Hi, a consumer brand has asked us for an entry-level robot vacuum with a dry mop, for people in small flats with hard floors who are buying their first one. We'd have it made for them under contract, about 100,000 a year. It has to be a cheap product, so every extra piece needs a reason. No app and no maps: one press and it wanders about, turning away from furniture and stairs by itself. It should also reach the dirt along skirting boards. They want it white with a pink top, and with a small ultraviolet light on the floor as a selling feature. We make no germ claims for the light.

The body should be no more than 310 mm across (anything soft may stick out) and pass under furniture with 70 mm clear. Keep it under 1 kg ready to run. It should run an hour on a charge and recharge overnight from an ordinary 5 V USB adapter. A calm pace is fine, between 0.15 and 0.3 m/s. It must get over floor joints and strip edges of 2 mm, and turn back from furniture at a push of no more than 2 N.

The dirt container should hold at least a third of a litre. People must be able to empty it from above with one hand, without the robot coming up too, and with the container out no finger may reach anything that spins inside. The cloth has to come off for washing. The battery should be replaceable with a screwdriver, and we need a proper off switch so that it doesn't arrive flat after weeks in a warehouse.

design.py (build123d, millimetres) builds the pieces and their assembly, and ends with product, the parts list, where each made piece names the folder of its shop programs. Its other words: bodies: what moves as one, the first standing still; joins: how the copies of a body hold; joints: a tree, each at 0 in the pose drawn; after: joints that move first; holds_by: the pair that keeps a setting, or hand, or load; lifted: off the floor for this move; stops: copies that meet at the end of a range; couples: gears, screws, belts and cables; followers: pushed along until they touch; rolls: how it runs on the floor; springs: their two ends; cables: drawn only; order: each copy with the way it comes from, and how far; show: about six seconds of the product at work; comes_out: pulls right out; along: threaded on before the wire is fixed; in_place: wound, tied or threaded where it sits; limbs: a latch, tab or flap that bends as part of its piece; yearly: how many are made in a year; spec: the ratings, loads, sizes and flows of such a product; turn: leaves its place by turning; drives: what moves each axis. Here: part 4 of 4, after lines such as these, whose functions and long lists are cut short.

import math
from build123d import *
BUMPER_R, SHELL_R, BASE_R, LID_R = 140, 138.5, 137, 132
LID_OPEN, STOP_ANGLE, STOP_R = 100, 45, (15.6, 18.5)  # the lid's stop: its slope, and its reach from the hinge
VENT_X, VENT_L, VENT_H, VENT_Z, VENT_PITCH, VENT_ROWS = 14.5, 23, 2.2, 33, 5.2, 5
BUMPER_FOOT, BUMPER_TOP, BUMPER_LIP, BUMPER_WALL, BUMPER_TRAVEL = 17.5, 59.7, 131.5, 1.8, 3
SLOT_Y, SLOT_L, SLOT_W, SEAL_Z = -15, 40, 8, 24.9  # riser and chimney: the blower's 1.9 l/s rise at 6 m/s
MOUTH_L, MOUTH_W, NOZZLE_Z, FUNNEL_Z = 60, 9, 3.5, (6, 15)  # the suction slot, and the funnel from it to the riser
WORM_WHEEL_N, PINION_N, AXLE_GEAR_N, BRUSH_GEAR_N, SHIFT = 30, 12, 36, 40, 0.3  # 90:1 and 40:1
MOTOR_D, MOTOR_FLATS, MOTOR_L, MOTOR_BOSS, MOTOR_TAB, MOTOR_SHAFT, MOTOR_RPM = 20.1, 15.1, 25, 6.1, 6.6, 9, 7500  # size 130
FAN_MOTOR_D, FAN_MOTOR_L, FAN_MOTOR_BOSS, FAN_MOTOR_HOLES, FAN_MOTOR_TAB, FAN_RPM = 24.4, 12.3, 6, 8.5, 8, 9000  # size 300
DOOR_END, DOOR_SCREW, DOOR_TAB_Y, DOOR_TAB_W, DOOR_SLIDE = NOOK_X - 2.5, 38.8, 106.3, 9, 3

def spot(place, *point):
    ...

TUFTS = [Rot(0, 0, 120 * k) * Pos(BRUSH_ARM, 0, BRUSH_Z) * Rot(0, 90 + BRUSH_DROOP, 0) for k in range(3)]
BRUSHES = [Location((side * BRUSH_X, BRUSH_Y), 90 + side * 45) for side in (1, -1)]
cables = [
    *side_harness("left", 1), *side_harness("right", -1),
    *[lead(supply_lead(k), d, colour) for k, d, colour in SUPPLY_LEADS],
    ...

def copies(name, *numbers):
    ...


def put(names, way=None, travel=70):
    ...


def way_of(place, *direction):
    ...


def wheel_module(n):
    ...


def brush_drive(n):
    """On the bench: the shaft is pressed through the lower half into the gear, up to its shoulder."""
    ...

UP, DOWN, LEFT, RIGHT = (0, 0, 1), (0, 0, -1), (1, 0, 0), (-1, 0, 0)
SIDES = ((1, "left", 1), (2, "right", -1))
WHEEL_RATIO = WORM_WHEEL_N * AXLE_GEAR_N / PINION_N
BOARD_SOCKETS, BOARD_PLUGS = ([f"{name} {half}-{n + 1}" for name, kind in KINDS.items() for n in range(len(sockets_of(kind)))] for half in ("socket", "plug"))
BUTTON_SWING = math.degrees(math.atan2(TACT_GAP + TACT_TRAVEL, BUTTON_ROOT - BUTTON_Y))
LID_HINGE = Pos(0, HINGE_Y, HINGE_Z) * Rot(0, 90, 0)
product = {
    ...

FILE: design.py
    # Each gear case is filled with 0.3 g of synthetic grease for plastics before it is shut: at a friction of 0.08 the worm's 5.7 degrees pass 53%.
    # The caster's stem and thrust collar get 0.05 g of the same grease before the fork goes into the base.
    "drives": [  # 0.6 mN m running and 2.3 stalled at each motor 130; the worm passes 50%, the spur stage 90%
        *[drive for n, side, s in SIDES for drive in (
            {"joint": f"{side} wheel", "by": [f"Motor-{n}", f"Motor shaft-{n}"], "rated": 0.024, "peak": 0.09, "speed": MOTOR_RPM * 6 / WHEEL_RATIO},
            {"joint": f"{side} brush", "by": [f"Motor-{n + 2}", f"Motor shaft-{n + 2}"], "rated": 0.012, "peak": 0.045, "speed": MOTOR_RPM * 6 / BRUSH_GEAR_N})],
        {"joint": "blower", "by": ["Blower motor-1", "Blower motor shaft-1"], "rated": 0.0012, "peak": 0.005, "speed": FAN_RPM * 6},
    ],
    "rolls": {"along": [0, -1, 0], "wheels": [["left wheel", "Tyre-1"], ["right wheel", "Tyre-2"], ["caster roller", "Caster roller-1"]]},
    "cables": cables,
    "order": [
        *wheel_module(1), *wheel_module(2), brush_drive(1), brush_drive(2),
        {"group": "mop", "steps": [put("Mop plate-1"), put(copies("Mop tape", 1, 2), DOWN, 10), put(copies("Mop spring", 1, 2, 3, 4), UP, 20)]},
        {"group": "caster", "steps": [put("Caster fork-1"), put("Caster roller-1", DOWN, 20), put("Roller pin-1", LEFT, 20)]},
        {"group": "main board", "steps": [put("Main board-1"), put(["Tactile switch-1", "Tactile switch plunger-1"], UP, 15), put(["Supply socket-1", *BOARD_SOCKETS], UP, 15)]},
        {"group": "charge board", "steps": [put("Charge board-1"), put("Charging socket-1", DOWN, 15)]},
        {"group": "cell board", "steps": [put("Cell board-1"), put("Bay socket-1", DOWN, 15)]},
        {"group": "bin cover", "steps": [put("Bin cover-1"), put("Cover seal-1") | {"in_place": "wound"}]},
        {"group": "filter", "steps": [put("Filter frame-1"), put("Filter-1", UP, 35)]},
        {"group": "bin", "steps": [put("Bin-1"), put(["Inlet seal-1", "Outlet seal-1"], DOWN, 10), put("Flap-1", UP, 40), put("@filter", UP, 40), put("@bin cover", UP, 20)]},
        {"group": "top", "steps": [
            put("Top shell-1"), put("@bin", UP), put("Lid-1", UP, 30) | {"turn": {"at": spot(LID_HINGE, 0, 0, 0), "axis": LEFT, "angle": 80}},
            put("Hinge pin-1", LEFT, 35), put("Hinge pin-2", RIGHT, 35), put("Button-1", DOWN), put(copies("Button screw", 1, 2), DOWN),
            {"put": ["Bumper-1"], "path": [[0, 0, -3], [0, -160, 0]]}, put(copies("Flange screw", 4, 5), DOWN)]},
        *[{"group": f"brush {n}", "steps": [put(f"Brush hub-{n}"), *[put(f"Bristle tuft-{3 * n - 2 + k}", way_of(BRUSHES[n - 1] * arm, 0, 0, 1), 15) for k, arm in enumerate(TUFTS)]]} for n in (1, 2)],
        put("Base-1"), put("@caster", DOWN), put("Flange screw-1", UP), put(["Scraper-1", "Lamp window-1"], DOWN), put(["Power switch-1", "Power switch rocker-1"], DOWN),
        put([*copies("Drop sensor", 1, 2, 3), "Ultraviolet LED-1"], UP),
        put(["Blower motor-1", "Blower motor shaft-1"], DOWN), put(copies("Motor screw", 1, 2), UP), put("Impeller-1", UP), put("Scroll cover-1", UP), put(copies("Scroll screw", 1, 2, 3, 4), UP),
        put("@mop", DOWN), put(copies("Mop plate screw", 1, 2, 3, 4), UP),
        put("@wheel module 1", UP), put("@wheel module 2", UP), put(copies("Foot screw", *range(1, 7)), UP),
        put("@brush drive 1", UP), put("@brush drive 2", UP), put(copies("Brush case screw", 1, 2, 3, 4), UP),
        *[put([f"Microswitch-{n}", f"Microswitch lever-{n}"], UP) for n in (1, 2)], put(copies("Switch screw", 1, 2), UP),
        put(copies("Bumper lever", 1, 2), UP), put(copies("Flange screw", 2, 3), UP), put(copies("Bumper spring", 1, 2), UP),
        put("@charge board", UP), put("@cell board", UP), put("@main board", UP), put(copies("Board screw", *range(1, 8)), UP),
        put(BOARD_PLUGS, UP, 20), put("Supply plug-1", RIGHT, 15),
        put("@top", UP), put(copies("Shell screw", *range(1, 7)), DOWN),
        put("Supply plug-2", DOWN), put("Cell-1", DOWN), {"put": ["Battery door-1"], "path": [[DOOR_SLIDE, 0, 0], [0, 0, -30]]}, put("Door screw-1", DOWN),
        put("Mop cloth-1", DOWN), put("@brush 1", DOWN), put("@brush 2", DOWN),
    ],
    "show": [
        {"move": {"button": BUTTON_SWING}, "seconds": 0.3}, {"move": {"button": 0}, "light": True, "seconds": 0.3},
        {"move": {"roll": 300, "left brush": 1440, "right brush": 1440, "blower": 7200}, "seconds": 1.6, "steady": True},
        {"move": {"bumper": BUMPER_TRAVEL}, "seconds": 0.3},
        {"move": {"bumper": 0, "roll": 200, "left brush": 2160, "right brush": 2160, "blower": 10800}, "seconds": 0.8, "steady": True},
        {"move": {"lid": LID_OPEN}, "seconds": 1.2}, {"move": {"bin": 45}, "seconds": 0.9},
    ],
    "spec": {
        "size": [280, 278.5, 62.4], "grams": 960,
        "volts": 3.7, "watts": 5.4, "run_hours": 1.1,
        "flows": [{"of": "air", "bar": 0.005, "in": [0, SLOT_Y, NOZZLE_Z + 2], "out": [VENT_X, SHELL_R - 4, VENT_Z], "open": {"flap": 40}, "bore": 8}],  # the impeller gives 500 Pa with the slot shut
    },
}
